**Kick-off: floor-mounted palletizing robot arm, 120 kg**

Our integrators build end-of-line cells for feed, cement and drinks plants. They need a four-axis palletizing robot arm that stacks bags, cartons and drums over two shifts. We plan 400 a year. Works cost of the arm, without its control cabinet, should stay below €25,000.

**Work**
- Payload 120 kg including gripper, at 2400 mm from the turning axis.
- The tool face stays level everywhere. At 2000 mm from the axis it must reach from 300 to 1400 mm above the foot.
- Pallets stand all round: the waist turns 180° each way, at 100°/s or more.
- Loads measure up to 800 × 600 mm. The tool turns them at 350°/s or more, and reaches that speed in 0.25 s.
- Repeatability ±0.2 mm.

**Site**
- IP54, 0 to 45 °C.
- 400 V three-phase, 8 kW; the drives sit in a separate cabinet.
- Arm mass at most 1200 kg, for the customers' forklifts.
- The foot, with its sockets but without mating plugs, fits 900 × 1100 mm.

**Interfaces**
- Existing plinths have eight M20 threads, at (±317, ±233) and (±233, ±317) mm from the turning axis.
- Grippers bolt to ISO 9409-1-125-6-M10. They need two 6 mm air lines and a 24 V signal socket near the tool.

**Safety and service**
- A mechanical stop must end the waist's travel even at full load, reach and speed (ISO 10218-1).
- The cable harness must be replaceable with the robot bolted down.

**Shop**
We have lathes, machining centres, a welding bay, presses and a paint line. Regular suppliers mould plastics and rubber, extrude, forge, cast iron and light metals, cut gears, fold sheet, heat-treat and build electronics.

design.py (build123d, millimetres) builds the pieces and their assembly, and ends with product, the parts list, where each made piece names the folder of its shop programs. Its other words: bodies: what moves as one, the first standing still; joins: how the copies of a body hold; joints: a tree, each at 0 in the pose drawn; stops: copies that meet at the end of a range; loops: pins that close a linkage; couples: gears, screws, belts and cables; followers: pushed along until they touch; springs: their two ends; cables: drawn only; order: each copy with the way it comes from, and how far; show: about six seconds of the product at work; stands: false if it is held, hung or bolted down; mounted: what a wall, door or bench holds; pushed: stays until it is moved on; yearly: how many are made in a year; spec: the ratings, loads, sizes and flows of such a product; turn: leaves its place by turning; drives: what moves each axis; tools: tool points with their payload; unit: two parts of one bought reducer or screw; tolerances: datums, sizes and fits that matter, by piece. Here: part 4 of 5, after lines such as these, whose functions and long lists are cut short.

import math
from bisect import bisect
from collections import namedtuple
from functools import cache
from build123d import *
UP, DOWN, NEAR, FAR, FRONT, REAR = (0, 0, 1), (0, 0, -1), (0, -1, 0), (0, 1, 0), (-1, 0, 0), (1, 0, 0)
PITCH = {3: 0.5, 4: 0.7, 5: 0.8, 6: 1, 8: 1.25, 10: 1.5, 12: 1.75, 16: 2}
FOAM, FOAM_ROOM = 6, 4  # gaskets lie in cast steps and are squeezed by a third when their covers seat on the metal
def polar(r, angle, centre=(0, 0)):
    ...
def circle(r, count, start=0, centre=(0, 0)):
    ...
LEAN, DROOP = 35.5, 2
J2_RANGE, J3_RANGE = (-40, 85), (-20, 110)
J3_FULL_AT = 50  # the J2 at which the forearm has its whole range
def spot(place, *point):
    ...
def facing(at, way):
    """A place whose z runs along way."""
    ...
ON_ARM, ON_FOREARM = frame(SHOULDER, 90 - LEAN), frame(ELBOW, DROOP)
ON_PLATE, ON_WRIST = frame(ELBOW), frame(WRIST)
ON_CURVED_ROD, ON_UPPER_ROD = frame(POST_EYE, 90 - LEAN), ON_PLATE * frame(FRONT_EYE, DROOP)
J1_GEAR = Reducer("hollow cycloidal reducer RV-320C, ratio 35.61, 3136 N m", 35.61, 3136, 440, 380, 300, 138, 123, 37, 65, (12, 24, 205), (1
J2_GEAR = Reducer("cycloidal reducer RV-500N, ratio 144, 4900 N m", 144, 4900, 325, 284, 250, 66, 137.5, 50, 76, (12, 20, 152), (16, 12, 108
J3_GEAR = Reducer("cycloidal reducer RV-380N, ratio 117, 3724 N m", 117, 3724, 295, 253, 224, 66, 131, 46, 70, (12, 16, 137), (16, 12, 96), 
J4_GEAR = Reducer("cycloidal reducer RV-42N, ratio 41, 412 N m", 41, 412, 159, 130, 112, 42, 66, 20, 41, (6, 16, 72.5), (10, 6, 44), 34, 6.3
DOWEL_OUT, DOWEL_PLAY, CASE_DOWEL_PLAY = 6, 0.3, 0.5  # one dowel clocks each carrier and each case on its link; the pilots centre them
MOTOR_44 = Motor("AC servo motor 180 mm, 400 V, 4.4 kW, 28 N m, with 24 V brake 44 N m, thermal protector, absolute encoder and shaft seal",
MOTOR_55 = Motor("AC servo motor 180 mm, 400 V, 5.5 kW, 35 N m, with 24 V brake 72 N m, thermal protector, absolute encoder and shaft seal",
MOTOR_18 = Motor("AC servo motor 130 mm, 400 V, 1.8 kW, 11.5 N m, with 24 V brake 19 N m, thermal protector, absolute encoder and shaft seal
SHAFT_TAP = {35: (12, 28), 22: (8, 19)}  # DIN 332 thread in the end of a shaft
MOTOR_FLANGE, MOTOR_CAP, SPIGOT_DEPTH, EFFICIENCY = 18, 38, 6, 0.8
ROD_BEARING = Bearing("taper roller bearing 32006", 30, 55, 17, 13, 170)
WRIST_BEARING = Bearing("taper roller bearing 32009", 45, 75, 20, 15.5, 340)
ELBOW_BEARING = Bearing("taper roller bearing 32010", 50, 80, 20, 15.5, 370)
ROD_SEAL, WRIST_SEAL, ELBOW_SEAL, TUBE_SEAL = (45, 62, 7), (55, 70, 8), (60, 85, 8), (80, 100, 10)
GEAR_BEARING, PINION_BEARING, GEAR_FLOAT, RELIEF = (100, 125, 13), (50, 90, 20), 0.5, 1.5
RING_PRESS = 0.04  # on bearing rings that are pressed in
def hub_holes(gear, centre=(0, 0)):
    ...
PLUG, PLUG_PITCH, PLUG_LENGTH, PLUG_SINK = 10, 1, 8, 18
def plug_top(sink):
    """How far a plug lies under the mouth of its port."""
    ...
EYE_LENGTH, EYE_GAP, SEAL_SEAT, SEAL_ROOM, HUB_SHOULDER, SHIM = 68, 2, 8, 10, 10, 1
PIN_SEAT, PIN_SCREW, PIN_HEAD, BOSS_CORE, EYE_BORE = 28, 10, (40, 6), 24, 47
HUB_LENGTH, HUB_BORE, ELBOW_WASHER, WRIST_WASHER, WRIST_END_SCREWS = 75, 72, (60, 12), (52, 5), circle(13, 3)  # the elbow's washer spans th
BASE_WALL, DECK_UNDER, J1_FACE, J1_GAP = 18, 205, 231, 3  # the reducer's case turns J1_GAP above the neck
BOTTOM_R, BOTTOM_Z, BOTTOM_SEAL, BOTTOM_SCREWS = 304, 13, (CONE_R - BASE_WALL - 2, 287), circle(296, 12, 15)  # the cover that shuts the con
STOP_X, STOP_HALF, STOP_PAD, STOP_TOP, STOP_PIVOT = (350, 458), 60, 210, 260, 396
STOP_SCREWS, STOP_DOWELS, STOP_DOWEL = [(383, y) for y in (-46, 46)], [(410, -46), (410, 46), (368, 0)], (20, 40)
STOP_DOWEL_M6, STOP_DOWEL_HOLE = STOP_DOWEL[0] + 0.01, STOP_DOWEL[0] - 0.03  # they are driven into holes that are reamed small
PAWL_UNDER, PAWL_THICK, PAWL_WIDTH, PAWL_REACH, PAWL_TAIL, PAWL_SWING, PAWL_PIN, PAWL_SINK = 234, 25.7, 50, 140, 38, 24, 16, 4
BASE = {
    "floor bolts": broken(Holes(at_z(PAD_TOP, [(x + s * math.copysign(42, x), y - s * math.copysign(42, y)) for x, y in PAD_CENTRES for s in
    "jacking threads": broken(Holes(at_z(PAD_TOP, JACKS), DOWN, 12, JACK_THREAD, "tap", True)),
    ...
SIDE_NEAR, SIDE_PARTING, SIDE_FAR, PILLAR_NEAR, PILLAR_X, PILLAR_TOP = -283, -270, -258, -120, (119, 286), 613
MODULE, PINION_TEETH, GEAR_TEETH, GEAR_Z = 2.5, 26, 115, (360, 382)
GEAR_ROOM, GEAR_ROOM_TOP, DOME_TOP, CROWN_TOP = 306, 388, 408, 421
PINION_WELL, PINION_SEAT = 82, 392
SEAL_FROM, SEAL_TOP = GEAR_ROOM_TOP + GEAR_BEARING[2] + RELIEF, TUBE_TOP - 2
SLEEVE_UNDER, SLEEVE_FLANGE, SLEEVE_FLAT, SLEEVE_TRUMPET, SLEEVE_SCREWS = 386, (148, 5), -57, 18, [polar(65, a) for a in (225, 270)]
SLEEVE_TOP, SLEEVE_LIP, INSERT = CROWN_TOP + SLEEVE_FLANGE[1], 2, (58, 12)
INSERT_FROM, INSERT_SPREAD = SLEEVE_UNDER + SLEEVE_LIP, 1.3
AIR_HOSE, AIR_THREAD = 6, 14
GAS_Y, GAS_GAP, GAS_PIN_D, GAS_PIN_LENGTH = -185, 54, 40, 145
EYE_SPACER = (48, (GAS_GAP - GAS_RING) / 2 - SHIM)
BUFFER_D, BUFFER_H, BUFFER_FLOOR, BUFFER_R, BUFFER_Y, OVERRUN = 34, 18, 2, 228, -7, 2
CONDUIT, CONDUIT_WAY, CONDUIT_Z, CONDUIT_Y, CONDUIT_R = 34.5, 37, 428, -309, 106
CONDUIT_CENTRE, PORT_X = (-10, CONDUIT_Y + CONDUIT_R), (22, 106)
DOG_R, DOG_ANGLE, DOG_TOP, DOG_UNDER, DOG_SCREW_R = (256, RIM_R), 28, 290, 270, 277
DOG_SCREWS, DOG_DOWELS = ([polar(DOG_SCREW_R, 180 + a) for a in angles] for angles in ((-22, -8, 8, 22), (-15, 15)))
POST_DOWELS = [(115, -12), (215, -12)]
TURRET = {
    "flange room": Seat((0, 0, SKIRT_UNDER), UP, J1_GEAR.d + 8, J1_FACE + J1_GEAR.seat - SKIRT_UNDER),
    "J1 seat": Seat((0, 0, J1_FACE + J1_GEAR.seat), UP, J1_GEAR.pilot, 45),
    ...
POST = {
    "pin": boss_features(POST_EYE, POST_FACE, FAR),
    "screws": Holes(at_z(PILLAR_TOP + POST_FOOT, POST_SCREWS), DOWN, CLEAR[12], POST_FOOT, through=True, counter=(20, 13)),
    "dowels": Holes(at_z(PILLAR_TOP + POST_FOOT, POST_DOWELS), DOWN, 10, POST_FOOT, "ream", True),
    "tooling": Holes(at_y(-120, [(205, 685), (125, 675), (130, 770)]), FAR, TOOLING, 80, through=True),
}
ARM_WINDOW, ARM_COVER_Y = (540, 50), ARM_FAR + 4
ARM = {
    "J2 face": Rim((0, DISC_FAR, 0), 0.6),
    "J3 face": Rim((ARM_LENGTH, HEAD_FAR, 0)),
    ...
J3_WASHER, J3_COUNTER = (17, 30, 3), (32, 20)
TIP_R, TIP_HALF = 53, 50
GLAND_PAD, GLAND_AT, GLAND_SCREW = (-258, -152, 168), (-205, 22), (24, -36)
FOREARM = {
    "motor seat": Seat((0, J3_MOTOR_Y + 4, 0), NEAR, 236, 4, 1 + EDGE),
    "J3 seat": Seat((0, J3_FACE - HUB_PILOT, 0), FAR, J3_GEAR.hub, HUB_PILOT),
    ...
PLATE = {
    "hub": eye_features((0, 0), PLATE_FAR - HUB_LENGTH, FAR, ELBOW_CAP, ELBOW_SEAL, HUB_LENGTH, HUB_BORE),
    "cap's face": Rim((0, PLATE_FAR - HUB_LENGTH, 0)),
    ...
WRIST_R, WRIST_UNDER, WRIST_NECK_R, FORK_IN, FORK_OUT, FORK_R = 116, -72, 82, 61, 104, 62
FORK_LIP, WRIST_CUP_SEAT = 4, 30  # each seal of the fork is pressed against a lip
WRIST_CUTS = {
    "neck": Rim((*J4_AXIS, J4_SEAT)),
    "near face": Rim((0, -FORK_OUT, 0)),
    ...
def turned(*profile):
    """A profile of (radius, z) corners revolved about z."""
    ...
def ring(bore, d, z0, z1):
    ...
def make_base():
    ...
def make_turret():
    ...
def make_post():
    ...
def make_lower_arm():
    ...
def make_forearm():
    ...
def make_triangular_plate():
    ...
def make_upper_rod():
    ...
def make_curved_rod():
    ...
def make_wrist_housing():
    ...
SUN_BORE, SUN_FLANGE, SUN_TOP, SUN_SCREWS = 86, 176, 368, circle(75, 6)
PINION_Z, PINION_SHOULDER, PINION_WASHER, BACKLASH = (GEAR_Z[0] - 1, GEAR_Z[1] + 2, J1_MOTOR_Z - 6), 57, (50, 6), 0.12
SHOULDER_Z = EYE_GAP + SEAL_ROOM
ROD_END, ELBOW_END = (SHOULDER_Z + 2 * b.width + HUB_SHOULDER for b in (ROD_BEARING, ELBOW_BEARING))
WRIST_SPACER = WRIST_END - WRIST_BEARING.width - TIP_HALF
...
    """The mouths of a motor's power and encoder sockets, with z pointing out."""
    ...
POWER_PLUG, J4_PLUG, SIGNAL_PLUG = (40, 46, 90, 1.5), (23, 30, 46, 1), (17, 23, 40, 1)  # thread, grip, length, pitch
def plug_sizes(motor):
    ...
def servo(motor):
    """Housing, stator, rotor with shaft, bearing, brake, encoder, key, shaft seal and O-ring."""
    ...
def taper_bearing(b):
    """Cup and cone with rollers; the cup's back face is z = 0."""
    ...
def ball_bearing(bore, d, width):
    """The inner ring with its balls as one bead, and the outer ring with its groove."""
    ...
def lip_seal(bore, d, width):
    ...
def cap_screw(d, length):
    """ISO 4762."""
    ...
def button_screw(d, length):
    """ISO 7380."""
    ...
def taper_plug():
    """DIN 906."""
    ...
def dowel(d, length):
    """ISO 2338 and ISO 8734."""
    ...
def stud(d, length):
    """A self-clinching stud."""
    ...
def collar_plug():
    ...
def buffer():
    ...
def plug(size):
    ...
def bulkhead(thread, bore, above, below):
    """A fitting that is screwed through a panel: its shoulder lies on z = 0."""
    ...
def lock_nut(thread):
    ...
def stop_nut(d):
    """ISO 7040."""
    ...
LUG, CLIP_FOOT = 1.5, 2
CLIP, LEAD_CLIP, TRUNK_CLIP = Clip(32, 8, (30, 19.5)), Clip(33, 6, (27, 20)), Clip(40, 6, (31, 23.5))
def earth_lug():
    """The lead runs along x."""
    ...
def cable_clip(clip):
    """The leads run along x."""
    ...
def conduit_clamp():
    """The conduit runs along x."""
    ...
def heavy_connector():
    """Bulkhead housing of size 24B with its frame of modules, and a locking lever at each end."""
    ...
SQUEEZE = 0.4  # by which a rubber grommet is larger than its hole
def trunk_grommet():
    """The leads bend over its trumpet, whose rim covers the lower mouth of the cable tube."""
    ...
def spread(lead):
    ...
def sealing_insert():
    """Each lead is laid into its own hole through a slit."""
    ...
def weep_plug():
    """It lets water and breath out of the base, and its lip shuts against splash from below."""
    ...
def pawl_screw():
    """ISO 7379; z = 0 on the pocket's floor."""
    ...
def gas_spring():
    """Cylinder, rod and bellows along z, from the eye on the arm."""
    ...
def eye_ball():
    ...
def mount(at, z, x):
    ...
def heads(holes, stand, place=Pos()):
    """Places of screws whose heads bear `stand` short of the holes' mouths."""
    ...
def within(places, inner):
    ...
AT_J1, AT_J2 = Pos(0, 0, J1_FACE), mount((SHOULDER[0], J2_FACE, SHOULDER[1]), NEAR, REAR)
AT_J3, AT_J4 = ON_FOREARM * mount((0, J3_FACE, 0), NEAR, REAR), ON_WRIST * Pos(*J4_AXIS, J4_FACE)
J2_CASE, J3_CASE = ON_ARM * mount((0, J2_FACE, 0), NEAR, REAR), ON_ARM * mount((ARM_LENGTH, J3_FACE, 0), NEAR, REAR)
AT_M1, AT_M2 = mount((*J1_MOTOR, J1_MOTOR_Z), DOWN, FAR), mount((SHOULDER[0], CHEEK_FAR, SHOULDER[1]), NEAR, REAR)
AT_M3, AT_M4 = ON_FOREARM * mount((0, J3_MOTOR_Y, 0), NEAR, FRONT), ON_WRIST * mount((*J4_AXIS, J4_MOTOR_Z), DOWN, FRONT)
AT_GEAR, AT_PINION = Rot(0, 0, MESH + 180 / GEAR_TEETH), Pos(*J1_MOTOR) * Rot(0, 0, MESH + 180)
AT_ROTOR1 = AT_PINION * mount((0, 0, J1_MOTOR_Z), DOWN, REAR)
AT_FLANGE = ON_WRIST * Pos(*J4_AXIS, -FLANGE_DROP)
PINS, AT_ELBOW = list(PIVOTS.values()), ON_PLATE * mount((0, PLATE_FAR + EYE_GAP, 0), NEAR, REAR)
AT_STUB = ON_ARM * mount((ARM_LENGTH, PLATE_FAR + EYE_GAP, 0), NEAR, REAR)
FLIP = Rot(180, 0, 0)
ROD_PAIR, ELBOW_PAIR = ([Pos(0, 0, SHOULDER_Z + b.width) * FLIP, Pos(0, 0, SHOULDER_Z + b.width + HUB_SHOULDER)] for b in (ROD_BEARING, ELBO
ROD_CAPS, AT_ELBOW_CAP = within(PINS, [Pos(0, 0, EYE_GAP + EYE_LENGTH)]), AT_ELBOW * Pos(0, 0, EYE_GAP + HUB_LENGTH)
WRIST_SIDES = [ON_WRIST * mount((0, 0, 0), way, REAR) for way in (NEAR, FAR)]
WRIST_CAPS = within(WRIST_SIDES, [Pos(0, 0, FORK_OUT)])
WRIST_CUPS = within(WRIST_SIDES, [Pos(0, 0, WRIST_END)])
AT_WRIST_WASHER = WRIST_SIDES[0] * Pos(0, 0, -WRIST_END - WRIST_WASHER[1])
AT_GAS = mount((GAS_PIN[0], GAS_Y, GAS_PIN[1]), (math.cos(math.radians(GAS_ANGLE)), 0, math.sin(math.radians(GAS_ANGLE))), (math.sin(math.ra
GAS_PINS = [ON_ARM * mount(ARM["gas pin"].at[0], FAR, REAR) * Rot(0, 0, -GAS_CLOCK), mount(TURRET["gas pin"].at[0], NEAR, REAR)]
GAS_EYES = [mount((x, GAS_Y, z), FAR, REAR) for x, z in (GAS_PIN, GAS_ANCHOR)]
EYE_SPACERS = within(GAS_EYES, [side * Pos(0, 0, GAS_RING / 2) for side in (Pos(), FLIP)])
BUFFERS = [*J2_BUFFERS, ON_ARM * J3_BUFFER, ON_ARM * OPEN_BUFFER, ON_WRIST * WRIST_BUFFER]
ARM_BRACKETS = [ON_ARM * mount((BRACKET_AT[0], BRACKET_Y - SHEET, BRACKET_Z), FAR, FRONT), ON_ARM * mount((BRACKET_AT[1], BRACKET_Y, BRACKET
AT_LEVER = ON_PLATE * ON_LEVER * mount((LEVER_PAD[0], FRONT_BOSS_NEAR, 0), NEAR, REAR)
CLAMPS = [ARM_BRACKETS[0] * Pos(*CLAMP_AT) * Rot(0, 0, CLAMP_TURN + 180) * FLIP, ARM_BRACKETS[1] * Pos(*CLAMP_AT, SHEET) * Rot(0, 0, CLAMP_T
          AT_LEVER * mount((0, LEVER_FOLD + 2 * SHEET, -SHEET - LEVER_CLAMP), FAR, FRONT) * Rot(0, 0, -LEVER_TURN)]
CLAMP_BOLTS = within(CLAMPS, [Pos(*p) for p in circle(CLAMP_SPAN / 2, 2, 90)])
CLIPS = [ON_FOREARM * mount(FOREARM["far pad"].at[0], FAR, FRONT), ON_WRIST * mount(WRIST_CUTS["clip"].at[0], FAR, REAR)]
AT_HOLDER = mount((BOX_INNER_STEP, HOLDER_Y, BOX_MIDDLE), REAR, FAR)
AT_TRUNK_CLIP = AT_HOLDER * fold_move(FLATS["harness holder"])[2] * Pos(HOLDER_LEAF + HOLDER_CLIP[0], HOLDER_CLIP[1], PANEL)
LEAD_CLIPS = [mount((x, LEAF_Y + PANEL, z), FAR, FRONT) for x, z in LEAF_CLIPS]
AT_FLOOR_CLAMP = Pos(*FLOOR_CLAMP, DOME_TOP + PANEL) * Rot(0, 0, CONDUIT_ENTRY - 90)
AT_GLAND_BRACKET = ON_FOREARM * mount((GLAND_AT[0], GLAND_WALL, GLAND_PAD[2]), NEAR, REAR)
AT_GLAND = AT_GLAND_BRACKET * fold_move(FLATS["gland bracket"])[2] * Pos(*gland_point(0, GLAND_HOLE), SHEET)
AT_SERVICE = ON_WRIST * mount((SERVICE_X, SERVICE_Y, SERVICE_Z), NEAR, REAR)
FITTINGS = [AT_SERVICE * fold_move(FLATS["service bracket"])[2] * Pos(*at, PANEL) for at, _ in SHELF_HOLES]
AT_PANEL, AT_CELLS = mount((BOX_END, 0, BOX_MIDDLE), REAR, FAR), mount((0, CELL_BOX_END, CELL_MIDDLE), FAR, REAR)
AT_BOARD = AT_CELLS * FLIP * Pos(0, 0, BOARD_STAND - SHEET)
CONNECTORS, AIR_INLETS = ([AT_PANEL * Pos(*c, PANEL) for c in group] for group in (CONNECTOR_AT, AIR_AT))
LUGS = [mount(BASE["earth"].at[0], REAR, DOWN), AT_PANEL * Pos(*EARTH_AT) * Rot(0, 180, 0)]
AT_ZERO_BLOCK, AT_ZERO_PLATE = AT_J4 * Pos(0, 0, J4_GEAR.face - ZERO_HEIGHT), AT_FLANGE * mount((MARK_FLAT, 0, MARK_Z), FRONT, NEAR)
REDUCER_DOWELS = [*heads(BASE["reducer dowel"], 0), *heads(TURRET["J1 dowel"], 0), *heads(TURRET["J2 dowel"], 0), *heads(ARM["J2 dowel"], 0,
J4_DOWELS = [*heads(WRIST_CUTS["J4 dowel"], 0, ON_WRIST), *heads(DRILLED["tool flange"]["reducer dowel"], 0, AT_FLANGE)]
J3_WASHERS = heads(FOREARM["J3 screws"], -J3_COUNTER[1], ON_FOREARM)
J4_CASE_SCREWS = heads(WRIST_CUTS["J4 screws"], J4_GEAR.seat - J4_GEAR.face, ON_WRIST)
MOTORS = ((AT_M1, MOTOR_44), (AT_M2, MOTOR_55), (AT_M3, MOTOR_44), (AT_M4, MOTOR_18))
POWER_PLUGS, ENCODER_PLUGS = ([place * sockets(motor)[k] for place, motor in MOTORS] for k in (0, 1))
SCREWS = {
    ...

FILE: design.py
    "J3 input screw": (12, 100, [AT_J3 * Pos(0, 0, J3_GEAR.length - INPUT_SINK)]),
    "J4 input screw": (8, 20, [AT_J4 * Pos(0, 0, J4_INPUT) * FLIP]),
    "J3 carrier screw": (16, 50, within(J3_WASHERS, [Pos(0, 0, J3_WASHER[2])])),
    "J3 case screw": (12, 50, heads(ARM["J3 screws"], J3_GEAR.seat - J3_GEAR.face, ON_ARM)),
    "J3 motor screw": (12, 35, heads(FOREARM["J3 motor"], MOTOR_FLANGE, ON_FOREARM)),
    "J4 case screw": (6, 35, J4_CASE_SCREWS[:7] + J4_CASE_SCREWS[9:]),
    "Zero block screw": (6, 40, within(J4_CASE_SCREWS[7:9], [Pos(0, 0, ZERO_WEB)])),
    "Zero plate screw": (3, 10, heads(DRILLED["tool flange"]["zero plate"], SHEET, AT_FLANGE)),
    "J4 motor screw": (8, 30, heads(WRIST_CUTS["J4 motor"], MOTOR_FLANGE, ON_WRIST)),
    "Flange screw": (10, 30, heads(DRILLED["tool flange"]["screws"], -19, AT_FLANGE)),
    "Post screw": (12, 50, heads(POST["screws"], -13)),
    "Stop screw": (12, 50, heads(STOP["screws"], -STOP["screws"].counter[1])),
    "Dog screw": (8, 30, heads(TURRET["dog"], DOG_TOP - DOG_UNDER)),
    "Nose screw": (8, 10, heads(DOG["nose"], 0)),
    "Sleeve screw": (6, 14, heads(TURRET["sleeve"], SLEEVE_FLANGE[1])),
    "Stub screw": (8, 20, heads(DRILLED["elbow stub"]["screws"], -9, AT_STUB)),
    "Elbow end thread lock screw": (12, 35, [AT_ELBOW * Pos(0, 0, ELBOW_END + ELBOW_WASHER[1])]),
    "Pin screw": (PIN_SCREW, 110, within(PINS, [Pos(0, 0, ROD_END + PIN_HEAD[1])])),
    "Wrist end thread lock screw": (6, 20, within([AT_WRIST_WASHER], [Pos(*p) * FLIP for p in WRIST_END_SCREWS])),
    "Rod cap screw": (6, 20, within(ROD_CAPS, heads(DRILLED["rod cap"]["screws"], 0))),
    "Elbow cap screw": (8, 30, heads(DRILLED["elbow cap"]["screws"], 0, AT_ELBOW_CAP)),
    "Wrist cap screw": (8, 30, within(WRIST_CAPS, heads(DRILLED["wrist cap"]["screws"], 0))),
    "Gas pin screw": (6, 20, within(GAS_PINS, heads(DRILLED["gas spring pin"]["screws"], 0))),
    "Buffer screw": (8, 16, within(BUFFERS, [Pos(0, 0, BUFFER_FLOOR)])),
    "Arm bracket thread lock screw": (8, 12, heads(ARM["brackets"], SHEET, ON_ARM)),
    "Lever bracket thread lock screw": (8, 16, heads(PLATE["bracket"], SHEET, ON_PLATE)),
    "Clamp screw": (5, 20, within(CLAMP_BOLTS, [Pos(0, 0, CLAMP_FOOT)])),
    "Clip screw": (8, 16, within(CLIPS, [Pos(0, 0, CLIP_FOOT)])),
    "Harness clip screw": (6, 16, [AT_TRUNK_CLIP * Pos(0, 0, CLIP_FOOT)]),
    "Holder thread lock screw": (6, 14, heads(BASE["holder"], PANEL)),
    "Lead clip screw": (6, 16, within(LEAD_CLIPS, [Pos(0, 0, -PANEL) * FLIP])),
    "Gland bracket thread lock screw": (6, 12, heads(FOREARM["bracket"], SHEET, ON_FOREARM)),
    "Service bracket thread lock screw": (6, 12, heads(WRIST_CUTS["service"], PANEL, ON_WRIST)),
    "Harness bracket thread lock screw": (6, 12, heads(TURRET["harness"], PANEL)),
    "Block screw": (5, 50, heads(BLOCK["screws"], -BLOCK["screws"].counter[1])),
    "Conduit plate thread lock screw": (8, 16, heads(TURRET["block plate"], SHEET)),
    "Arm cover screw": (6, 12, heads(ARM["cover"], SHEET, ON_ARM)),
    "Connector plate screw": (6, 16, heads(BASE["connector plate"], PANEL)),
    "Connector screw": (4, 8, within(CONNECTORS, [Pos(*p, 4) for p in CONNECTOR_SCREWS])),
    "Earth screw": (6, 12, heads(BASE["earth"], LUG)),
    "Bottom cover screw": (6, 12, heads(BASE["bottom cover"], SHEET)),
    "Battery cover screw": (6, 12, heads(BASE["battery cover"], SHEET)),
    "Board screw": (3, 6, [AT_BOARD * Pos(*p, BOARD_THICK) for p in BOARD_POSTS]),
}
BUTTON_HEADS = ("Buffer screw",)  # these are of class 10.9


def plugs(ports, place=Pos()):
    return [p for holes in ports for p in heads(holes, -plug_top(holes.sink), place)]


# Each reducer's room has a port to fill and one to drain. Caps, the cable sleeve and the faces between carriers and links are sealed with liquid gasket
GREASE_PLUGS = [*plugs([BASE["drain"]]), *plugs([ARM["J2 grease"], *ARM["J3 grease"]], ON_ARM), *plugs([TURRET["J1 grease"]]), *plugs([WRIST_CUTS["vent"]], ON_WRIST)]


def screws(name):
    d, length, places = SCREWS[name]
    return copies((button_screw if name in BUTTON_HEADS else cap_screw)(d, length), places)


def copies(piece, places):
    return [place * piece for place in places]


def parts(unit, part, place):
    return copies(unit[part], within([place], unit["places"][part]))


if __name__ == "__main__":
    r1, r2, r3, r4 = map(reducer, (J1_GEAR, J2_GEAR, J3_GEAR, J4_GEAR))
    m1, m2, m3, m4 = (servo(motor) for _, motor in MOTORS)
    gas_cylinder, gas_rod, gas_bellows = gas_spring()
    gear_inner, gear_outer = ball_bearing(*GEAR_BEARING)
    pinion_inner, pinion_outer = ball_bearing(*PINION_BEARING)
    assembly = Compound(children=[
        Pos() * make_base(),  # Base-1
        Pos() * make_turret(),  # Turret-1
        Pos() * make_post(),  # Post-1
        ON_ARM * make_lower_arm(),  # Lower arm-1
        ON_FOREARM * make_forearm(),  # Forearm-1
        ON_PLATE * make_triangular_plate(),  # Triangular plate-1
        ON_CURVED_ROD * make_curved_rod(),  # Curved rod-1
        ON_UPPER_ROD * make_upper_rod(),  # Upper rod-1
        ON_WRIST * make_wrist_housing(),  # Wrist housing-1
        AT_FLANGE * make_tool_flange(),  # Tool flange-1
        Pos() * make_cable_tube(),  # Cable tube-1
        Pos(0, 0, DECK_UNDER) * trunk_grommet(),  # Trunk grommet-1
        Pos() * make_cable_sleeve(),  # Cable sleeve-1
        Pos(0, 0, INSERT_FROM) * sealing_insert(),  # Sealing insert-1
        AT_GEAR * make_centre_gear(),  # Centre gear-1
        AT_PINION * make_pinion(),  # Pinion-1
        Pos(0, 0, GEAR_ROOM_TOP - GEAR_FLOAT) * gear_inner,  # Gear bearing inner-1
        Pos(0, 0, GEAR_ROOM_TOP - GEAR_FLOAT) * gear_outer,  # Gear bearing outer-1
        Pos(0, 0, SEAL_TOP) * FLIP * lip_seal(*TUBE_SEAL),  # Tube seal-1
        AT_PINION * Pos(0, 0, PINION_SEAT) * pinion_inner,  # Pinion bearing inner-1
        AT_PINION * Pos(0, 0, PINION_SEAT) * pinion_outer,  # Pinion bearing outer-1
        AT_PINION * Pos(0, 0, PINION_Z[0] - PINION_WASHER[1]) * make_pinion_washer(),  # Pinion washer-1
        AT_J1 * r1["case"],  # J1 reducer case-1
        AT_J1 * r1["seal"],  # J1 reducer oil seal-1
        AT_J1 * r1["O-ring"],  # J1 reducer O-ring-1
        AT_J1 * r1["carrier"],  # J1 reducer carrier-1
        *parts(r1, "bearing", AT_J1),  # J1 reducer main bearing
        *parts(r1, "disc", AT_J1),  # J1 reducer cycloid disc
        *parts(r1, "crank", AT_J1),  # J1 reducer crankshaft
        AT_M1 * m1["housing"],  # J1 motor housing-1
        AT_M1 * m1["stator"],  # J1 motor stator-1
        AT_M1 * m1["brake"],  # J1 motor brake-1
        AT_M1 * m1["encoder"],  # J1 motor encoder-1
        AT_M1 * m1["O-ring"],  # J1 motor O-ring-1
        AT_M1 * m1["seal"],  # J1 motor shaft seal-1
        AT_ROTOR1 * m1["rotor"],  # J1 motor rotor-1
        AT_ROTOR1 * m1["key"],  # J1 motor key-1
        *parts(m1, "bearing", AT_M1),  # J1 motor bearing
        J2_CASE * r2["case"],  # J2 reducer case-1
        J2_CASE * r2["seal"],  # J2 reducer oil seal-1
        J2_CASE * r2["O-ring"],  # J2 reducer O-ring-1
        AT_J2 * r2["carrier"],  # J2 reducer carrier-1
        *parts(r2, "bearing", J2_CASE),  # J2 reducer main bearing
        *parts(r2, "disc", AT_J2),  # J2 reducer cycloid disc
        *parts(r2, "crank", AT_J2),  # J2 reducer crankshaft
        AT_M2 * m2["housing"],  # J2 motor housing-1
        AT_M2 * m2["stator"],  # J2 motor stator-1
        AT_M2 * m2["brake"],  # J2 motor brake-1
        AT_M2 * m2["encoder"],  # J2 motor encoder-1
        AT_M2 * m2["O-ring"],  # J2 motor O-ring-1
        AT_M2 * m2["seal"],  # J2 motor shaft seal-1
        AT_M2 * m2["rotor"],  # J2 motor rotor-1
        AT_M2 * m2["key"],  # J2 motor key-1
        *parts(m2, "bearing", AT_M2),  # J2 motor bearing
        J3_CASE * r3["case"],  # J3 reducer case-1
        J3_CASE * r3["seal"],  # J3 reducer oil seal-1
        J3_CASE * r3["O-ring"],  # J3 reducer O-ring-1
        AT_J3 * r3["carrier"],  # J3 reducer carrier-1
        *parts(r3, "bearing", J3_CASE),  # J3 reducer main bearing
        *parts(r3, "disc", AT_J3),  # J3 reducer cycloid disc
        *parts(r3, "crank", AT_J3),  # J3 reducer crankshaft
        AT_M3 * m3["housing"],  # J3 motor housing-1
        AT_M3 * m3["stator"],  # J3 motor stator-1
        AT_M3 * m3["brake"],  # J3 motor brake-1
        AT_M3 * m3["encoder"],  # J3 motor encoder-1
        AT_M3 * m3["O-ring"],  # J3 motor O-ring-1
        AT_M3 * m3["seal"],  # J3 motor shaft seal-1
        AT_M3 * m3["rotor"],  # J3 motor rotor-1
        AT_M3 * m3["key"],  # J3 motor key-1
        *parts(m3, "bearing", AT_M3),  # J3 motor bearing
        AT_J4 * r4["case"],  # J4 reducer case-1
        AT_J4 * r4["seal"],  # J4 reducer oil seal-1
        AT_J4 * r4["O-ring"],  # J4 reducer O-ring-1
        AT_J4 * r4["carrier"],  # J4 reducer carrier-1
        *parts(r4, "bearing", AT_J4),  # J4 reducer main bearing
        *parts(r4, "disc", AT_J4),  # J4 reducer cycloid disc
        *parts(r4, "crank", AT_J4),  # J4 reducer crankshaft
        AT_M4 * m4["housing"],  # J4 motor housing-1
        AT_M4 * m4["stator"],  # J4 motor stator-1
        AT_M4 * m4["brake"],  # J4 motor brake-1
        AT_M4 * m4["encoder"],  # J4 motor encoder-1
        AT_M4 * m4["O-ring"],  # J4 motor O-ring-1
        AT_M4 * m4["seal"],  # J4 motor shaft seal-1
        AT_M4 * m4["rotor"],  # J4 motor rotor-1
        AT_M4 * m4["key"],  # J4 motor key-1
        *parts(m4, "bearing", AT_M4),  # J4 motor bearing
        AT_GEAR * AT_J1 * r1["input"],  # J1 reducer input hub-1
        AT_J1 * r1["input bearing"],  # J1 reducer input bearing-1
        AT_J2 * r2["input"],  # J2 reducer input gear-1
        AT_J3 * Rot(0, 0, 180) * r3["input"],  # J3 reducer input gear-1
        AT_J4 * Rot(0, 0, 180) * r4["input"],  # J4 reducer input gear-1
        *copies(Pos(0, 0, DOWEL_OUT - J1_GEAR.dowel[1]) * dowel(*J1_GEAR.dowel), REDUCER_DOWELS),  # Reducer dowel
        *copies(Pos(0, 0, DOWEL_OUT - J4_GEAR.dowel[1]) * dowel(*J4_GEAR.dowel), J4_DOWELS),  # J4 dowel
        *copies(ring(*J3_WASHER[:2], 0, J3_WASHER[2]), J3_WASHERS),  # J3 carrier washer
        AT_ZERO_BLOCK * make_zero_block(),  # Zero block-1
        AT_ZERO_PLATE * make_zero_plate(),  # Zero plate-1
        *copies(plug(POWER_PLUG), POWER_PLUGS[:3]),  # Power plug
        POWER_PLUGS[3] * plug(J4_PLUG),  # J4 power plug-1
        *copies(plug(SIGNAL_PLUG), ENCODER_PLUGS),  # Encoder plug
        *copies(make_rod_pin(), PINS),  # Rod pin
        *copies(lip_seal(*ROD_SEAL), within(PINS, [Pos(0, 0, EYE_GAP + SEAL_SEAT) * FLIP])),  # Rod seal
        *copies(taper_bearing(ROD_BEARING)[0], within(PINS, ROD_PAIR)),  # Rod bearing cup
        *copies(taper_bearing(ROD_BEARING)[1], within(PINS, ROD_PAIR)),  # Rod bearing cone
        *copies(make_rod_spacer(), within(PINS, [Pos(0, 0, SHOULDER_Z + ROD_BEARING.width)])),  # Rod spacer
        *copies(make_rod_seal_ring(), PINS),  # Rod seal ring
        *copies(ring(30.2, 42, -SHIM, 0), within(PINS, ROD_PAIR[1:])),  # Rod shim
        *copies(make_rod_cap(), ROD_CAPS),  # Rod cap
        AT_STUB * make_elbow_stub(),  # Elbow stub-1
        AT_ELBOW * Pos(0, 0, EYE_GAP + SEAL_SEAT) * FLIP * lip_seal(*ELBOW_SEAL),  # Elbow seal-1
        *copies(taper_bearing(ELBOW_BEARING)[0], within([AT_ELBOW], ELBOW_PAIR)),  # Elbow bearing cup
        *copies(taper_bearing(ELBOW_BEARING)[1], within([AT_ELBOW], ELBOW_PAIR)),  # Elbow bearing cone
        AT_ELBOW * Pos(0, 0, SHOULDER_Z + ELBOW_BEARING.width) * make_elbow_spacer(),  # Elbow spacer-1
        AT_ELBOW * ELBOW_PAIR[1] * ring(50.2, 62, -SHIM, 0),  # Elbow shim-1
        AT_ELBOW * Pos(0, 0, ELBOW_END) * make_elbow_washer(),  # Elbow washer-1
        AT_ELBOW_CAP * make_elbow_cap(),  # Elbow cap-1
        WRIST_SIDES[0] * make_wrist_shaft(),  # Wrist shaft-1
        AT_WRIST_WASHER * make_wrist_washer(),  # Wrist washer-1
        *copies(make_wrist_spacer(), within(WRIST_SIDES, [Pos(0, 0, TIP_HALF + WRIST_SPACER) * FLIP])),  # Wrist spacer
        *copies(lip_seal(*WRIST_SEAL), within(WRIST_SIDES, [Pos(0, 0, FORK_IN + FORK_LIP)])),  # Wrist seal
        *copies(taper_bearing(WRIST_BEARING)[0], within(WRIST_CUPS, [FLIP])),  # Wrist bearing cup
        *copies(taper_bearing(WRIST_BEARING)[1], within(WRIST_CUPS, [FLIP])),  # Wrist bearing cone
        *copies(ring(60, 74.8, 0, SHIM), WRIST_CUPS),  # Wrist shim
        *copies(make_wrist_cap(), WRIST_CAPS),  # Wrist cap
        AT_GAS * gas_cylinder,  # Gas spring cylinder-1
        AT_GAS * gas_rod,  # Gas spring rod-1
        AT_GAS * gas_bellows,  # Gas spring bellows-1
        *copies(eye_ball(), GAS_EYES),  # Gas spring ball
        *copies(make_eye_spacer(), EYE_SPACERS),  # Eye spacer
        *copies(ring(GAS_PIN_D + 0.2, 50, 0, SHIM), within(EYE_SPACERS, [Pos(0, 0, EYE_SPACER[1])])),  # Eye shim
        *copies(make_gas_spring_pin(), GAS_PINS),  # Gas spring pin
        *copies(buffer(), BUFFERS),  # Buffer
        Pos() * make_dog(),  # Dog-1
        Pos(-DOG_SCREW_R, 0, DOG_TOP) * make_striker_pin(),  # Striker pin-1
        Pos() * make_stop_block(),  # Stop block-1
        Pos(STOP_PIVOT, 0, PAWL_UNDER + 0.1) * make_stop_pawl(),  # Stop pawl-1
        Pos(STOP_PIVOT, 0, PAWL_UNDER) * pawl_screw(),  # Pawl screw-1
        *[Pos(*p, PILLAR_TOP - 15) * dowel(10, 30) for p in POST_DOWELS],  # Post dowel
        *[Pos(*p, z - STOP_DOWEL[1] / 2) * dowel(STOP_DOWEL_M6, STOP_DOWEL[1]) for z, points in ((STOP_PAD, STOP_DOWELS), (DOG_TOP, DOG_DOWELS)) for p in points],  # Stop dowel
        *copies(taper_plug(), GREASE_PLUGS),  # Grease plug
        *copies(taper_plug(), plugs([ARM["tooling"]], ON_ARM)),  # Tooling plug
        *copies(collar_plug(), heads(DRILLED["tool flange"]["plug"], 0, AT_FLANGE)),  # Flange grease plug
        *copies(make_arm_bracket(), ARM_BRACKETS),  # Arm bracket
        AT_LEVER * make_lever_bracket(),  # Lever bracket-1
        *copies(conduit_clamp(), [*CLAMPS, AT_FLOOR_CLAMP]),  # Conduit clamp
        *copies(stop_nut(5), [*within(CLAMP_BOLTS, [Pos(0, 0, -SHEET) * FLIP]), *[Pos(*p, DOME_TOP + PANEL + CLAMP_FOOT) for p in FLOOR_STUDS]]),  # Clamp nut
        *[Pos(*p, DOME_TOP) * stud(5, 25) for p in FLOOR_STUDS],  # Clamp stud
        *copies(cable_clip(CLIP), CLIPS),  # Cable clip
        AT_HOLDER * make_harness_holder(),  # Harness holder-1
        AT_TRUNK_CLIP * cable_clip(TRUNK_CLIP),  # Harness clip-1
        AT_TRUNK_CLIP * Pos(0, 0, -PANEL) * FLIP * stop_nut(6),  # Harness clip nut-1
        *copies(cable_clip(LEAD_CLIP), LEAD_CLIPS),  # Lead clip
        *copies(stop_nut(6), within(LEAD_CLIPS, [Pos(0, 0, CLIP_FOOT)])),  # Lead clip nut
        AT_GLAND_BRACKET * make_gland_bracket(),  # Gland bracket-1
        AT_GLAND * bulkhead(GLAND_THREAD, 0, 24, 10),  # Conduit fitting-1
        AT_GLAND * Pos(0, 0, -SHEET) * lock_nut(GLAND_THREAD),  # Conduit nut-1
        Pos() * make_conduit_block(),  # Conduit block-1
        mount((0, SIDE_NEAR, 0), NEAR, REAR) * make_conduit_plate(),  # Conduit plate-1
        facing(BLOCK["grommet"].at, REAR) * ring(CONDUIT, CONDUIT_GROMMET[0] + SQUEEZE, 0, CONDUIT_GROMMET[1]),  # Conduit grommet-1
        Pos(0, 0, DOME_TOP) * make_harness_bracket(),  # Harness bracket-1
        AT_SERVICE * make_service_bracket(),  # Service bracket-1
        FITTINGS[0] * bulkhead(20, 0, 22, 14),  # Gripper socket-1
        FITTINGS[0] * Pos(0, 0, -PANEL) * lock_nut(20),  # Socket nut-1
        *copies(bulkhead(AIR_THREAD, AIR_HOSE, 24, 18), [*FITTINGS[1:], *AIR_INLETS]),  # Air fitting
        *copies(lock_nut(AIR_THREAD), within([*FITTINGS[1:], *AIR_INLETS], [Pos(0, 0, -PANEL)])),  # Air fitting nut
        ON_ARM * mount((ARM_WINDOW[0], ARM_COVER_Y, ARM_WINDOW[1]), FAR, REAR) * make_arm_cover(),  # Arm cover-1
        AT_PANEL * Pos(0, 0, -FOAM_ROOM) * make_connector_gasket(),  # Connector gasket-1
        AT_PANEL * make_connector_plate(),  # Connector plate-1
        CONNECTORS[0] * heavy_connector(),  # Power connector-1
        CONNECTORS[1] * heavy_connector(),  # Signal connector-1
        *copies(earth_lug(), LUGS),  # Earth lug

        LUGS[1] * Pos(0, 0, -PANEL) * stud(6, 16),  # Earth stud-1
        LUGS[1] * Pos(0, 0, LUG) * stop_nut(6),  # Earth nut-1
        Pos(0, 0, BOTTOM_Z + FOAM_ROOM) * ring(2 * BOTTOM_SEAL[0], 2 * BOTTOM_SEAL[1], -FOAM, 0),  # Bottom seal-1
        Pos(0, 0, BOTTOM_Z - SHEET) * make_bottom_cover(),  # Bottom cover-1
        Pos(0, 0, BOTTOM_Z - SHEET) * weep_plug(),  # Drain plug-1
        AT_CELLS * Pos(0, 0, -FOAM_ROOM) * make_battery_gasket(),  # Battery gasket-1
        AT_CELLS * make_battery_cover(),  # Battery cover-1
        *[AT_BOARD * Pos(*p, -BOARD_STAND) * turned((0, 0), (2.1, 0), (2.1, BOARD_STAND), (1.5, BOARD_STAND), (1.5, 2), (0, 2)) for p in BOARD_POSTS],  # Standoff
        AT_BOARD * make_battery_board(),  # Battery board-1
        *screws("J1 carrier screw"),  # J1 carrier screw
        *screws("J1 case screw"),  # J1 case screw
        *screws("Centre gear thread lock screw"),  # Centre gear thread lock screw
        *screws("J1 motor screw"),  # J1 motor screw
        *screws("J1 input thread lock screw"),  # J1 input thread lock screw
        *screws("J2 carrier screw"),  # J2 carrier screw
        *screws("J2 case screw"),  # J2 case screw
        *screws("J2 motor screw"),  # J2 motor screw
        *screws("J2 input screw"),  # J2 input screw
        *screws("J3 input screw"),  # J3 input screw
        *screws("J4 input screw"),  # J4 input screw
        *screws("J3 carrier screw"),  # J3 carrier screw
        *screws("J3 case screw"),  # J3 case screw
        *screws("J3 motor screw"),  # J3 motor screw
        *screws("J4 case screw"),  # J4 case screw
        *screws("Zero block screw"),  # Zero block screw
        *screws("Zero plate screw"),  # Zero plate screw
        *screws("J4 motor screw"),  # J4 motor screw
        *screws("Flange screw"),  # Flange screw
        *screws("Post screw"),  # Post screw
        *screws("Stop screw"),  # Stop screw
        *screws("Dog screw"),  # Dog screw
        *screws("Nose screw"),  # Nose screw
        *screws("Sleeve screw"),  # Sleeve screw
        *screws("Stub screw"),  # Stub screw
        *screws("Elbow end thread lock screw"),  # Elbow end thread lock screw
        *screws("Pin screw"),  # Pin screw
        *screws("Wrist end thread lock screw"),  # Wrist end thread lock screw
        *screws("Rod cap screw"),  # Rod cap screw
        *screws("Elbow cap screw"),  # Elbow cap screw
        *screws("Wrist cap screw"),  # Wrist cap screw
        *screws("Gas pin screw"),  # Gas pin screw
        *screws("Buffer screw"),  # Buffer screw
        *screws("Arm bracket thread lock screw"),  # Arm bracket thread lock screw
        *screws("Lever bracket thread lock screw"),  # Lever bracket thread lock screw
        *screws("Clamp screw"),  # Clamp screw
        *screws("Clip screw"),  # Clip screw
        *screws("Harness clip screw"),  # Harness clip screw
        *screws("Holder thread lock screw"),  # Holder thread lock screw
        *screws("Lead clip screw"),  # Lead clip screw
        *screws("Gland bracket thread lock screw"),  # Gland bracket thread lock screw
        *screws("Service bracket thread lock screw"),  # Service bracket thread lock screw
        *screws("Harness bracket thread lock screw"),  # Harness bracket thread lock screw
        *screws("Block screw"),  # Block screw
        *screws("Conduit plate thread lock screw"),  # Conduit plate thread lock screw
        *screws("Arm cover screw"),  # Arm cover screw
        *screws("Connector plate screw"),  # Connector plate screw
        *screws("Connector screw"),  # Connector screw
        *screws("Earth screw"),  # Earth screw
        *screws("Bottom cover screw"),  # Bottom cover screw
        *screws("Battery cover screw"),  # Battery cover screw
        *screws("Board screw"),  # Board screw
    ])


# ================================================================ product
WHITE, BLACK, IRON, ALUMINIUM, SHAFT, STEEL, SHEET_STEEL = "#f0f0ee paint", "#2b2b2b paint", "ductile iron", "aluminium A356", "alloy steel 42CrMo4", "steel C45", "mild steel S235"


def each(name, count=None, first=1):
    return [f"{name}-{k}" for k in range(first, first + (count or len(SCREWS[name][2])))]


def one(*names):
    return [f"{name}-1" for name in names]


def xyz(place, *point):
    return [round(v, 3) for v in spot(place, *(point or (0, 0, 0)))]


def heading(place, *way):
    return [round(b - a, 5) for a, b in zip(spot(place, 0, 0, 0), spot(place, *(way or UP)))]


def made(material, finish, *names):
    return {name: {"folder": name.lower().replace(" ", "_"), "material": material, "finish": finish} for name in names}


def bought(what, material, finish, grams, **more):
    return {"bought": what, "material": material, "finish": finish, "grams": round(grams, 1), **more}


def thread(d, at, z0, z1, male=False, pitch=None):
    return {"male": male, "d": d, "pitch": pitch or PITCH[d], "from": [*at, z0], "to": [*at, z1]}


def reducer_pieces(j, gear):
    part = lambda share, finish="steel", material=SHAFT, **more: bought(gear.name, material, finish, gear.kg * 1000 * share, **more)
    pieces = {
        f"{j} reducer case": part(0.33, WHITE),
        f"{j} reducer carrier": part(0.41, threads=[thread(gear.hub_screws[0], p, 0, hub_thread(gear)) for p in hub_holes(gear)]),
        f"{j} reducer main bearing": part(0.045, material="bearing steel 100Cr6"),
        f"{j} reducer cycloid disc": part(0.05),
        f"{j} reducer crankshaft": part(0.012),
        f"{j} reducer oil seal": part(0.004, "black rubber", "rubber NBR"),
        f"{j} reducer O-ring": part(0.0001, "black rubber", "rubber NBR"),
    }
    if gear is J1_GEAR:
        return pieces | {"J1 reducer input hub": part(0.035, threads=[thread(8, p, SUN_TOP - J1_FACE, SUN_TOP - J1_FACE - 12) for p in SUN_SCREWS]), "J1 reducer input bearing": part(0.007)}
    return pieces | {f"{j} reducer input gear": part(0.026)}


def motor_pieces(j, motor):
    part = lambda share, material, finish, **more: bought(motor.name, material, finish, motor.kg * 1000 * share, **more)
    sockets_threads = [{"male": True, "d": size[0], "pitch": size[3], "from": xyz(place), "to": xyz(place, 0, 0, 10)} for place, size in zip(sockets(motor), plug_sizes(motor))]
    tap, depth = SHAFT_TAP[motor.shaft]
    return {
        f"{j} motor housing": part(0.2, "aluminium 6063-T6", "#333333 paint", threads=sockets_threads),
        f"{j} motor stator": part(0.4, "electrical steel M270-35A", "copper"),
        f"{j} motor rotor": part(0.24, STEEL, "steel", threads=[thread(tap, (0, 0), motor.out, motor.out - depth)]),
        f"{j} motor bearing": part(0.015, "bearing steel 100Cr6", "steel"),
        f"{j} motor brake": part(0.12, STEEL, "blackened steel"),
        f"{j} motor encoder": part(0.008, "PBT-GF30", "green plastic"),
        f"{j} motor key": part(0.0015, STEEL, "steel"),
        f"{j} motor O-ring": part(0.0001, "rubber NBR", "black rubber"),
        f"{j} motor shaft seal": part(0.0005, "rubber FKM", "black rubber"),
    }


def bearing_pieces(name, b):
    return {f"{name} bearing {ring_name}": bought(b.name, "bearing steel 100Cr6", "steel", b.grams * share) for ring_name, share in (("cup", 0.35), ("cone", 0.65))}


def seal_piece(size, grams):
    return bought("lip seal DIN 3760 {}x{}x{}".format(*size), "rubber NBR", "black rubber", grams)


def case_side(j):
    return [*one(f"{j} reducer case", f"{j} reducer oil seal", f"{j} reducer O-ring"), *each(f"{j} reducer main bearing", 2)]


def carrier_side(j):
    return [f"{j} reducer carrier-1", *each(f"{j} reducer cycloid disc", 2), *each(f"{j} reducer crankshaft", 3)]


def stator_side(j):
    return [*one(*(f"{j} motor {part}" for part in ("housing", "stator", "brake", "encoder", "O-ring", "shaft seal"))), *each(f"{j} motor bearing", 2)]


def rotor_side(j):
    return one(f"{j} motor rotor", f"{j} motor key")


def input_side(j):
    return one(f"{j} reducer input gear", f"{j} input screw")


def power_plug(k):
    return f"Power plug-{k}" if k < 4 else "J4 power plug-1"


def drive_unit(k):
    """What of motor k stands still on its link."""
    return [*stator_side(f"J{k}"), *each(f"J{k} motor screw"), power_plug(k), f"Encoder plug-{k}"]


def pin_side(k):
    return [f"Rod pin-{k}", f"Rod spacer-{k}", f"Rod shim-{k}", f"Rod seal ring-{k}", f"Pin screw-{k}", *each("Rod bearing cone", 2, 2 * k - 1)]


def eye_side(k):
    return [f"Rod seal-{k}", f"Rod cap-{k}", *each("Rod bearing cup", 2, 2 * k - 1), *each("Rod cap screw", 6, 6 * k - 5)]


def gas_pin_side(k):
    return [f"Gas spring pin-{k}", f"Gas spring ball-{k}", *each("Eye spacer", 2, 2 * k - 1), *each("Eye shim", 2, 2 * k - 1), *each("Gas pin screw", 4, 4 * k - 3)]


def clamp_side(k):
    return [f"Conduit clamp-{k}", *each("Clamp screw", 2, 2 * k - 1), *each("Clamp nut", 2, 2 * k - 1)]


def put(names, way=None, travel=60):
    names = [names] if isinstance(names, str) else names
    return {"put": names, "from": list(way), "travel": travel} if way else {"put": names}


def drive_in(name, first=1, count=None, room=20):
    """Screws go in along their axes."""
    _, length, places = SCREWS[name]
    return put(each(name, count, first), heading(places[first - 1]), length + room)


def motor_in(k, way, travel):
    """The input gear is screwed to the motor's shaft, and goes into the reducer with it."""
    j, inward = f"J{k}", [-v for v in way]
    return [{"group": f"{j} motor", "steps": [put([*stator_side(j), *rotor_side(j)]), put(f"{j} reducer input gear-1", inward, 90), drive_in(f"{j} input screw")]},
            put(f"@{j} motor", way, travel), drive_in(f"{j} motor screw"), *plugs_in(k)]


def plugs_in(k):
    return [put(power_plug(k), heading(POWER_PLUGS[k - 1]), 30), put(f"Encoder plug-{k}", heading(ENCODER_PLUGS[k - 1]), 30)]


def eye_fitted(k):
    """On the bench, where a press can back it, an eye gets its outer cup, its inner bearing, its seal and the seal's ring."""
    way = heading(PINS[k - 1], *DOWN)
    return [put(f"Rod bearing cup-{2 * k}", heading(PINS[k - 1])), put([f"Rod bearing cup-{2 * k - 1}", f"Rod bearing cone-{2 * k - 1}"], way, 40), put(f"Rod seal-{k}", way, 20), put(f"Rod seal ring-{k}", way, 20)]


def pivot_in(k):
    way = heading(PINS[k - 1])
    return [put(f"Rod spacer-{k}", way), put(f"Rod shim-{k}", way), put(f"Rod bearing cone-{2 * k}", way), put(f"Rod pin-{k}", way, 110),
            drive_in("Pin screw", k, 1), put(f"Rod cap-{k}", way, 30), drive_in("Rod cap screw", 6 * k - 5, 6)]


def wrist_side_in(k):
    way = heading(WRIST_SIDES[k - 1])
    return [put(f"Wrist spacer-{k}", way, 70), put([f"Wrist bearing cup-{k}", f"Wrist bearing cone-{k}"], way)]


def wrist_cap_on(k):
    way = heading(WRIST_SIDES[k - 1])
    return [put(f"Wrist shim-{k}", way, 30), put(f"Wrist cap-{k}", way, 30), drive_in("Wrist cap screw", 6 * k - 5, 6)]


def clamp_on(k, bracket):
    way = heading(CLAMPS[k - 1])
    return {"group": f"clamp {k}", "steps": [put(bracket), put(f"Conduit clamp-{k}", way, 30), drive_in("Clamp screw", 2 * k - 1, 2), put(each("Clamp nut", 2, 2 * k - 1), [-v for v in way], 15)]}


def buffer_in(k):
    return [put(f"Buffer-{k}", heading(BUFFERS[k - 1]), 30), drive_in("Buffer screw", k, 1)]


def hinge(name, on, moves, place, axis=NEAR, **more):
    return {"name": name, "type": "hinge", "on": on, "moves": moves, "at": xyz(place), "axis": list(axis), **more}


def drive(k, motor, ratio, gear, speed):
    """The torques are the motor's, or the reducer's where it bears less; in speeding up it bears 2.5 times its rating."""
    rated, peak = (min(most, round(torque * ratio * EFFICIENCY, -1)) for torque, most in ((motor.rated, gear.rated), (motor.peak, 2.5 * gear.rated)))
    return {"joint": f"J{k}", "by": one(f"J{k} motor stator", f"J{k} motor rotor"), "rated": rated, "peak": peak, "speed": speed, "brake": True}


def via(body, place, point, way):
    size = math.hypot(*way)
    return [body, xyz(place, *point), heading(place, *(v / size for v in way))]


def into(body, place, length=0):
    """A cable's end that runs into the back of a plug or fitting."""
    return via(body, place, (0, 0, length), DOWN if length > 0 else UP)


def cable(d, *through, finish="black rubber"):
    return {"d": d, "finish": finish, "through": list(through)}


def station(at, way, side=None):
    """A place on a bundle's path, with z along it and x to its right."""
    return mount(at, way, side or (way[1], -way[0], 0))


def in_clip(place, clip, along=0, way=REAR):
    return station(spot(place, along, *clip.loop), heading(place, *way))


def follow(body, stations, offset):
    return [via(body, place, (*offset, 0), UP) for place in stations]


# The harness comes tested, with its plugs, conduit and fitting on, and is laid from the wrist to the base: only the connectors' modules, 34 x 15, pass the turret's slot, the sleeve and the tube.
# Clips, grommets and insert are slit, and block and gland bracket open at one side. In the base it is reached through the connectors' opening, so the robot stays on the floor
def up_the_waist(lead, fitting, across=0):
    """From the connector plate to the holder's clip, round the cone and up the cable tube: the 1.8 m after the clip take the twist of J1 at 100 degrees a metre."""
    loop = [in_clip(AT_TRUNK_CLIP, TRUNK_CLIP), station((170, -112, 110), (-1, -0.55, -0.2)), station((-30, -205, 62), (-1, -0.05, -0.2)), station((-210, 0, 42), FAR), station((0, 210, 42), REAR),
            station((195, 30, 42), NEAR), station((100, -92, 46), (-1, -0.1, 0.12)), station((14, -54, 100), (-0.35, 0.6, 0.7)), station((0, 0, DECK_UNDER - 8), UP, REAR)]
    return [via("base", fitting, (across, 0, -18), DOWN), *follow("base", loop, lead.trunk), *follow("turret", [station((0, 0, INSERT_FROM + z), UP, REAR) for z in (0, INSERT[1])], spread(lead))]


def to_the_conduit(lead, fitting, across=0, **finish):
    """These leads go on inside the conduit."""
    way = heading(AT_FLOOR_CLAMP, *REAR)
    arch = [station(spot(AT_FLOOR_CLAMP, -51, -4, CLAMP_HEIGHT + 7.5), (0.58, -0.8, -0.15)), station(spot(AT_FLOOR_CLAMP, -CONDUIT_TAIL, 0, CLAMP_HEIGHT), (*way[:2], -0.2))]
    return cable(lead.d, *up_the_waist(lead, fitting, across), *follow("turret", arch, lead.branch), **finish)


def to_the_turret(lead, fitting, across, *route):
    """The leads of J1 and J2 go through the clips of the harness bracket and round the J1 motor."""
    arch = [station((64, 54, 459), (0.92, 0.34, -0.2)), *[in_clip(place, LEAD_CLIP, way=FRONT) for place in LEAD_CLIPS], station((195, 126, 452), FAR)]
    return cable(lead.d, *up_the_waist(lead, fitting, across), *follow("turret", arch, lead.branch), *[via("turret", HERE, *point) for point in route[:-1]], route[-1])


def round_the_block(angle, rise=0, fall=0):
    return via("turret", HERE, (*polar(CONDUIT_R, angle, CONDUIT_CENTRE), CONDUIT_Z + rise), (*polar(1, angle - 90), -fall))


def down_the_forearm(n):
    """From the conduit's fitting into the forearm, out of its far window, through a clip and round the wrist's pivot."""
    y, z = ((-4.5, 0), (0, -8), (0, 8), (4, 3), (4, -3))[n]
    return [via("forearm", AT_GLAND, (z, y - 6, -10), DOWN), via("forearm", ON_FOREARM, (GLAND_AT[0] - 10 + z, GLAND_AT[1] + 5 + y, 150), (-0.15, 0, -1)), via("forearm", ON_FOREARM, (-320, y, 60 + z), FRONT),
            via("forearm", ON_FOREARM, (-560, y - 8, 42 + z), FRONT), via("forearm", ON_FOREARM, (-632 + 2 * y, 56, 41 + z), (-0.6, 1, 0)), via("forearm", CLIPS[0], (0, CLIP.loop[0] + z, CLIP.loop[1] + y), REAR),
            via("wrist", ON_WRIST, (15, 150 + y, 20 + z), FRONT)]


def to_the_gripper(k):
    """On through the clip on the wrist."""
    y, z = circle(6, 3, 180)[k]
    return [*down_the_forearm(2 + k), via("wrist", CLIPS[1], (0, CLIP.loop[0] + z, CLIP.loop[1] + y), FRONT)]


def shim_piece(size, grams):
    return bought(f"shim rings DIN 988 {size}, a pack of about {SHIM} mm", "steel DC01", "steel", grams)


def fit(seat):
    """Seats that are drawn small by RING_PRESS are held about that size, so that they always press."""
    return "JS7" if round(seat.d + RING_PRESS, 2) % 1 == 0 else "H7"


def held(table, seats, patterns=(), position=0.1, in_line=(), on_floor=False):
    """A casting's seats and the threads round them; the first seat and the milled face round it, or on its floor, are the datums. Seats in_line carry a motor and what its shaft meshes with or runs in."""
    inside = lambda at, way, depth: [round(a + w * depth, 3) for a, w in zip(at, way)]
    seats, close = [table[s] if isinstance(s, str) else s for s in seats], [table[s] for s in in_line]
    place, r = facing(seats[0].at, seats[0].way), seats[0].d / 2
    return {"general": "ISO 2768-mK", "datums": [xyz(place, r - 3, 0, seats[0].depth) if on_floor else xyz(place, r + 3, 0, 0), xyz(place, r, 0, seats[0].depth / 2)],
            "features": [*({"at": inside(s.at, s.way, min(s.depth / 2, 10)), "d": round(s.d, 2), "size": fit(s), "position": IN_LINE if s in close else position} for s in dict.fromkeys(seats + close)),
                         *({"at": inside(at, h.way, 5), "d": h.d, "position": min(position, 0.15) if h.kind == "ream" else 0.3} for h in map(table.get, patterns) for at in h.at)]}


def cups(eye):
    return [eye.outer, eye.inner]


# A motor's spigot and its reducer's pilot get their finishing pass in one set-up. In a zone of this diameter the shaft stands 0.035 off centre at most, which takes 0.025 from its gear's backlash.
# The pairs of J2 and J3 keep the wider zones of their castings, 0.1 and 0.15: each pair is cut about one centre, and so strays as one
IN_LINE = 0.07
HERE, J1_RATIO = Pos(), J1_GEAR.ratio * GEAR_TEETH / PINION_TEETH
INNER, CONDUIT_TAIL = 90 - LEAN - DROOP, 22
FOLD_RANGE = [INNER - (90 + J3_FULL_AT - a) for a in J3_RANGE]
J1_UNIT = [*case_side("J1"), *carrier_side("J1"), *one("J1 reducer input hub", "J1 reducer input bearing")]
J2_UNIT, J3_UNIT, J4_UNIT = ([*case_side(j), *carrier_side(j)] for j in ("J2", "J3", "J4"))
# The conduit's arch over the elbow, as points and headings; its bends have three diameters' radius
ELBOW_LOOP = [((-232, -143, 360), (0.33, 0.8, 0.5)), ((-118, -75, 405), (1, 0.03, 0.13)), ((14, -20, 431), (0.57, 0.8, 0.1)), ((6, 113, 405), (-0.63, 0.63, -0.45)), ((-132, 97, 333), (-0.6, -0.76, -0.2))]
PAINTED_OVER = ("Rod cap screw", "Elbow cap screw", "Wrist cap screw", "Dog screw", "Nose screw", "J4 case screw", "Zero block screw")
# Weight and payload ask up to 5300 N m of J2. The gas spring takes 2900 N m or more of that at full reach, and leaves the drive 2500 N m at most in any pose.
GAS_SPRING = "nitrogen gas spring 22 kN, stroke 145, with sealed PTFE-lined spherical bearings 40 mm and bellows"

product = {
    "name": "Four-axis palletizing robot arm, 120 kg, 2400 mm",
    "yearly": 400,
    "pieces": {
        **made(IRON, WHITE, "Base", "Turret", "Post", "Lower arm", "Triangular plate", "Curved rod"),
        **made(ALUMINIUM, WHITE, "Forearm", "Upper rod", "Wrist housing"),
        **made(SHAFT, "steel", "Rod pin", "Elbow stub", "Wrist shaft", "Centre gear", "Elbow washer", "Pinion washer"),
        **made(SHAFT, WHITE, "Striker pin", "Stop block"),
        **made(SHAFT, "blackened steel", "Gas spring pin"),
        **made("structural steel S355", WHITE, "Stop pawl"),
        **made("case-hardening steel 16MnCr5", "steel", "Pinion"),
        **made(STEEL, "blackened steel", "Tool flange"),
        **made(STEEL, "steel", "Rod spacer", "Rod seal ring", "Elbow spacer", "Wrist spacer", "Wrist washer", "Cable tube"),
        **made(STEEL, "blackened steel", "Eye spacer"),
        **made(STEEL, WHITE, "Rod cap", "Elbow cap", "Wrist cap", "Dog", "Zero block"),
        **made("aluminium 6061-T6", BLACK, "Conduit block"),
        **made("aluminium 6061-T6", "black anodised aluminium", "Cable sleeve"),
        **made("structural steel S355", BLACK, "Arm bracket", "Lever bracket", "Gland bracket", "Harness bracket", "Harness holder", "Service bracket", "Conduit plate"),
        **made("stainless steel 304", "steel", "Zero plate"),
        **made(SHEET_STEEL, WHITE, "Connector plate", "Battery cover", "Arm cover", "Bottom cover"),
        **made("foam", "black rubber", "Connector gasket", "Battery gasket"),
        **made("FR4", "green", "Battery board"),
        **reducer_pieces("J1", J1_GEAR), **reducer_pieces("J2", J2_GEAR), **reducer_pieces("J3", J3_GEAR), **reducer_pieces("J4", J4_GEAR),
        **motor_pieces("J1", MOTOR_44), **motor_pieces("J2", MOTOR_55), **motor_pieces("J3", MOTOR_44), **motor_pieces("J4", MOTOR_18),
        **bearing_pieces("Rod", ROD_BEARING), **bearing_pieces("Elbow", ELBOW_BEARING), **bearing_pieces("Wrist", WRIST_BEARING),
        "Gear bearing inner": bought("ball bearing 61820 C3, 100x125x13", "bearing steel 100Cr6", "steel", 150),
        "Gear bearing outer": bought("ball bearing 61820 C3, 100x125x13", "bearing steel 100Cr6", "steel", 160),
        "Pinion bearing inner": bought("ball bearing 6210 C3, 50x90x20", "bearing steel 100Cr6", "steel", 240),
        "Pinion bearing outer": bought("ball bearing 6210 C3, 50x90x20", "bearing steel 100Cr6", "steel", 220),
        "Rod seal": seal_piece(ROD_SEAL, 16), "Elbow seal": seal_piece(ELBOW_SEAL, 34), "Wrist seal": seal_piece(WRIST_SEAL, 19), "Tube seal": seal_piece(TUBE_SEAL, 42),
        "Rod shim": shim_piece("30x42", 5), "Elbow shim": shim_piece("50x62", 8), "Wrist shim": shim_piece("60x75", 12), "Eye shim": shim_piece("40x50", 5),
        "Gas spring cylinder": bought(GAS_SPRING, STEEL, "#2e2e2e paint", 14000),
        "Gas spring rod": bought(GAS_SPRING, SHAFT, "#2e2e2e paint", 7000),
        "Gas spring bellows": bought(GAS_SPRING, "rubber NBR", "black rubber", 180),
        "Gas spring ball": bought(GAS_SPRING, "bearing steel 100Cr6", "chrome", 360),
        "Buffer": bought("polyurethane buffer 34x18 with steel washer", "TPU", "#e6e6e2 plastic", 18),
        "Post dowel": {"bought": "ISO2338 10x30"},
        "Reducer dowel": {"bought": "ISO2338 {}x{}".format(*J1_GEAR.dowel)},
        "J4 dowel": {"bought": "ISO2338 {}x{}".format(*J4_GEAR.dowel)},
        "Stop dowel": bought("hardened dowel pin ISO 8734 {}x{}".format(*STOP_DOWEL), "bearing steel 100Cr6", "steel", 97),
        "J3 carrier washer": {"bought": "ISO7089 M16", "finish": "zinc steel"},  # 300 HV, captive on its screw
        "Pawl screw": bought("shoulder screw ISO 7379 16x30, M12", SHAFT, "blackened steel", 95, threads=[thread(12, (0, 0), -PAWL_SINK, -PAWL_SINK - 18, True)]),
        **{name: bought("taper plug DIN 906 M10x1", "free-cutting steel 11SMnPb30", "zinc steel", 4, threads=[thread(PLUG, (0, 0), 0, -PLUG_LENGTH, True, PLUG_PITCH)]) for name in ("Grease plug", "Tooling plug")},
        "Flange grease plug": bought("screw plug M6 with collar and bonded seal", "free-cutting steel 11SMnPb30", "zinc steel", 3, threads=[thread(6, (0, 0), 0, -6, True)]),
        "Clamp nut": {"bought": "ISO7040 M5"},
        "Clamp stud": {"bought": "STUD M5x25"},
        "Lead clip nut": {"bought": "ISO7040 M6"},
        "Harness clip nut": {"bought": "ISO7040 M6"},
        "Earth stud": {"bought": "STUD M6x16"},
        "Earth nut": {"bought": "ISO7040 M6"},
        "Earth lug": bought("toothed ring terminal M6 for 6 mm2", "copper", "tin", 4),
        "Bottom seal": bought("self-adhesive cellular EPDM strip 9x6", "foam", "black rubber", 15),
        "Standoff": bought("blind self-clinching standoff M3x8", "free-cutting steel 11SMnPb30", "zinc steel", 0.6, threads=[thread(3, (0, 0), BOARD_STAND, 2)]),
        "Power plug": bought("keyed motor plug M40, 630 V 70 A, three phases, earth and brake pair", "zinc", BLACK, 330, threads=[thread(POWER_PLUG[0], (0, 0), 0, 10, pitch=POWER_PLUG[3])]),
        "J4 power plug": bought("keyed motor plug M23, 630 V 30 A, three phases, earth and brake pair", "zinc", BLACK, 110, threads=[thread(J4_PLUG[0], (0, 0), 0, 10, pitch=J4_PLUG[3])]),
        "Encoder plug": bought("keyed encoder plug M17, 10 pins, straight or angled", "zinc", BLACK, 50, threads=[thread(SIGNAL_PLUG[0], (0, 0), 0, 10, pitch=SIGNAL_PLUG[3])]),
        "Power connector": bought("heavy connector 24B with six plug-in modules, 690 V 70 A on ten contacts and 25 A on twelve, keyed", "aluminium A380", "grey paint", 420),
        "Signal connector": bought("heavy connector 24B with six plug-in modules, 72 pins, 250 V 10 A, keyed", "aluminium A380", "grey paint", 300),
        "Trunk grommet": bought("slit trumpet grommet 70 mm", "rubber NBR", "black rubber", 62),
        "Sealing insert": bought("slit multi-hole cable sealing insert 58x12, IP54, for eleven leads", "rubber NBR", "black rubber", 26),
        "Drain plug": bought("drain and breather grommet 12 mm with splash lip", "rubber EPDM", "black rubber", 1),
        "Conduit grommet": bought("slit conduit grommet NW 29, whose ribs grip the corrugations", "rubber NBR", "black rubber", 11),
        "Cable clip": bought("rubber-lined cable clip DIN 3016, 32 mm, M8", "steel DC01", "black paint", 28),
        "Harness clip": bought("rubber-lined cable clip DIN 3016, 40 mm, M6", "steel DC01", "black paint", 33),
        "Lead clip": bought("rubber-lined cable clip DIN 3016, 33 mm, M6", "steel DC01", "black paint", 26),
        "Conduit clamp": bought("hinged conduit clamp NW 29", "PA6", "black plastic", 30),
        "Conduit fitting": bought("conduit fitting NW 29, M40, with cable insert", "PA6", "black plastic", 40, threads=[thread(GLAND_THREAD, (0, 0), 0, -10, True, 1.5)]),
        "Conduit nut": bought("lock nut M40x1.5", "PA6", "black plastic", 6, threads=[thread(GLAND_THREAD, (0, 0), 0, -5, pitch=1.5)]),
        "Gripper socket": bought("panel socket M20, 12 pins, 24 V 2 A, keyed", "zinc", "nickel", 45, threads=[thread(20, (0, 0), 0, -14, True, 1.5)]),
        "Socket nut": bought("lock nut M20x1.5", "brass C360", "nickel", 9, threads=[thread(20, (0, 0), 0, -5, pitch=1.5)]),
        "Air fitting": bought("bulkhead push-in fitting M14x1 for 6 mm hose, 10 bar", "brass C360", "nickel", 42, threads=[thread(AIR_THREAD, (0, 0), 0, -18, True, 1)]),
        "Air fitting nut": bought("lock nut M14x1", "brass C360", "nickel", 8, threads=[thread(AIR_THREAD, (0, 0), 0, -5, pitch=1)]),
        **{name: {"bought": f"ISO{7380 if name in BUTTON_HEADS else 4762} M{d}x{length}", "finish": "blackened steel" if "Gas" in name else WHITE if name in PAINTED_OVER else "zinc steel"} for name, (d, length, _) in SCREWS.items()},
    },
    "bodies": {
        "base": one("Base"),
        "stop pawl": one("Stop pawl"),
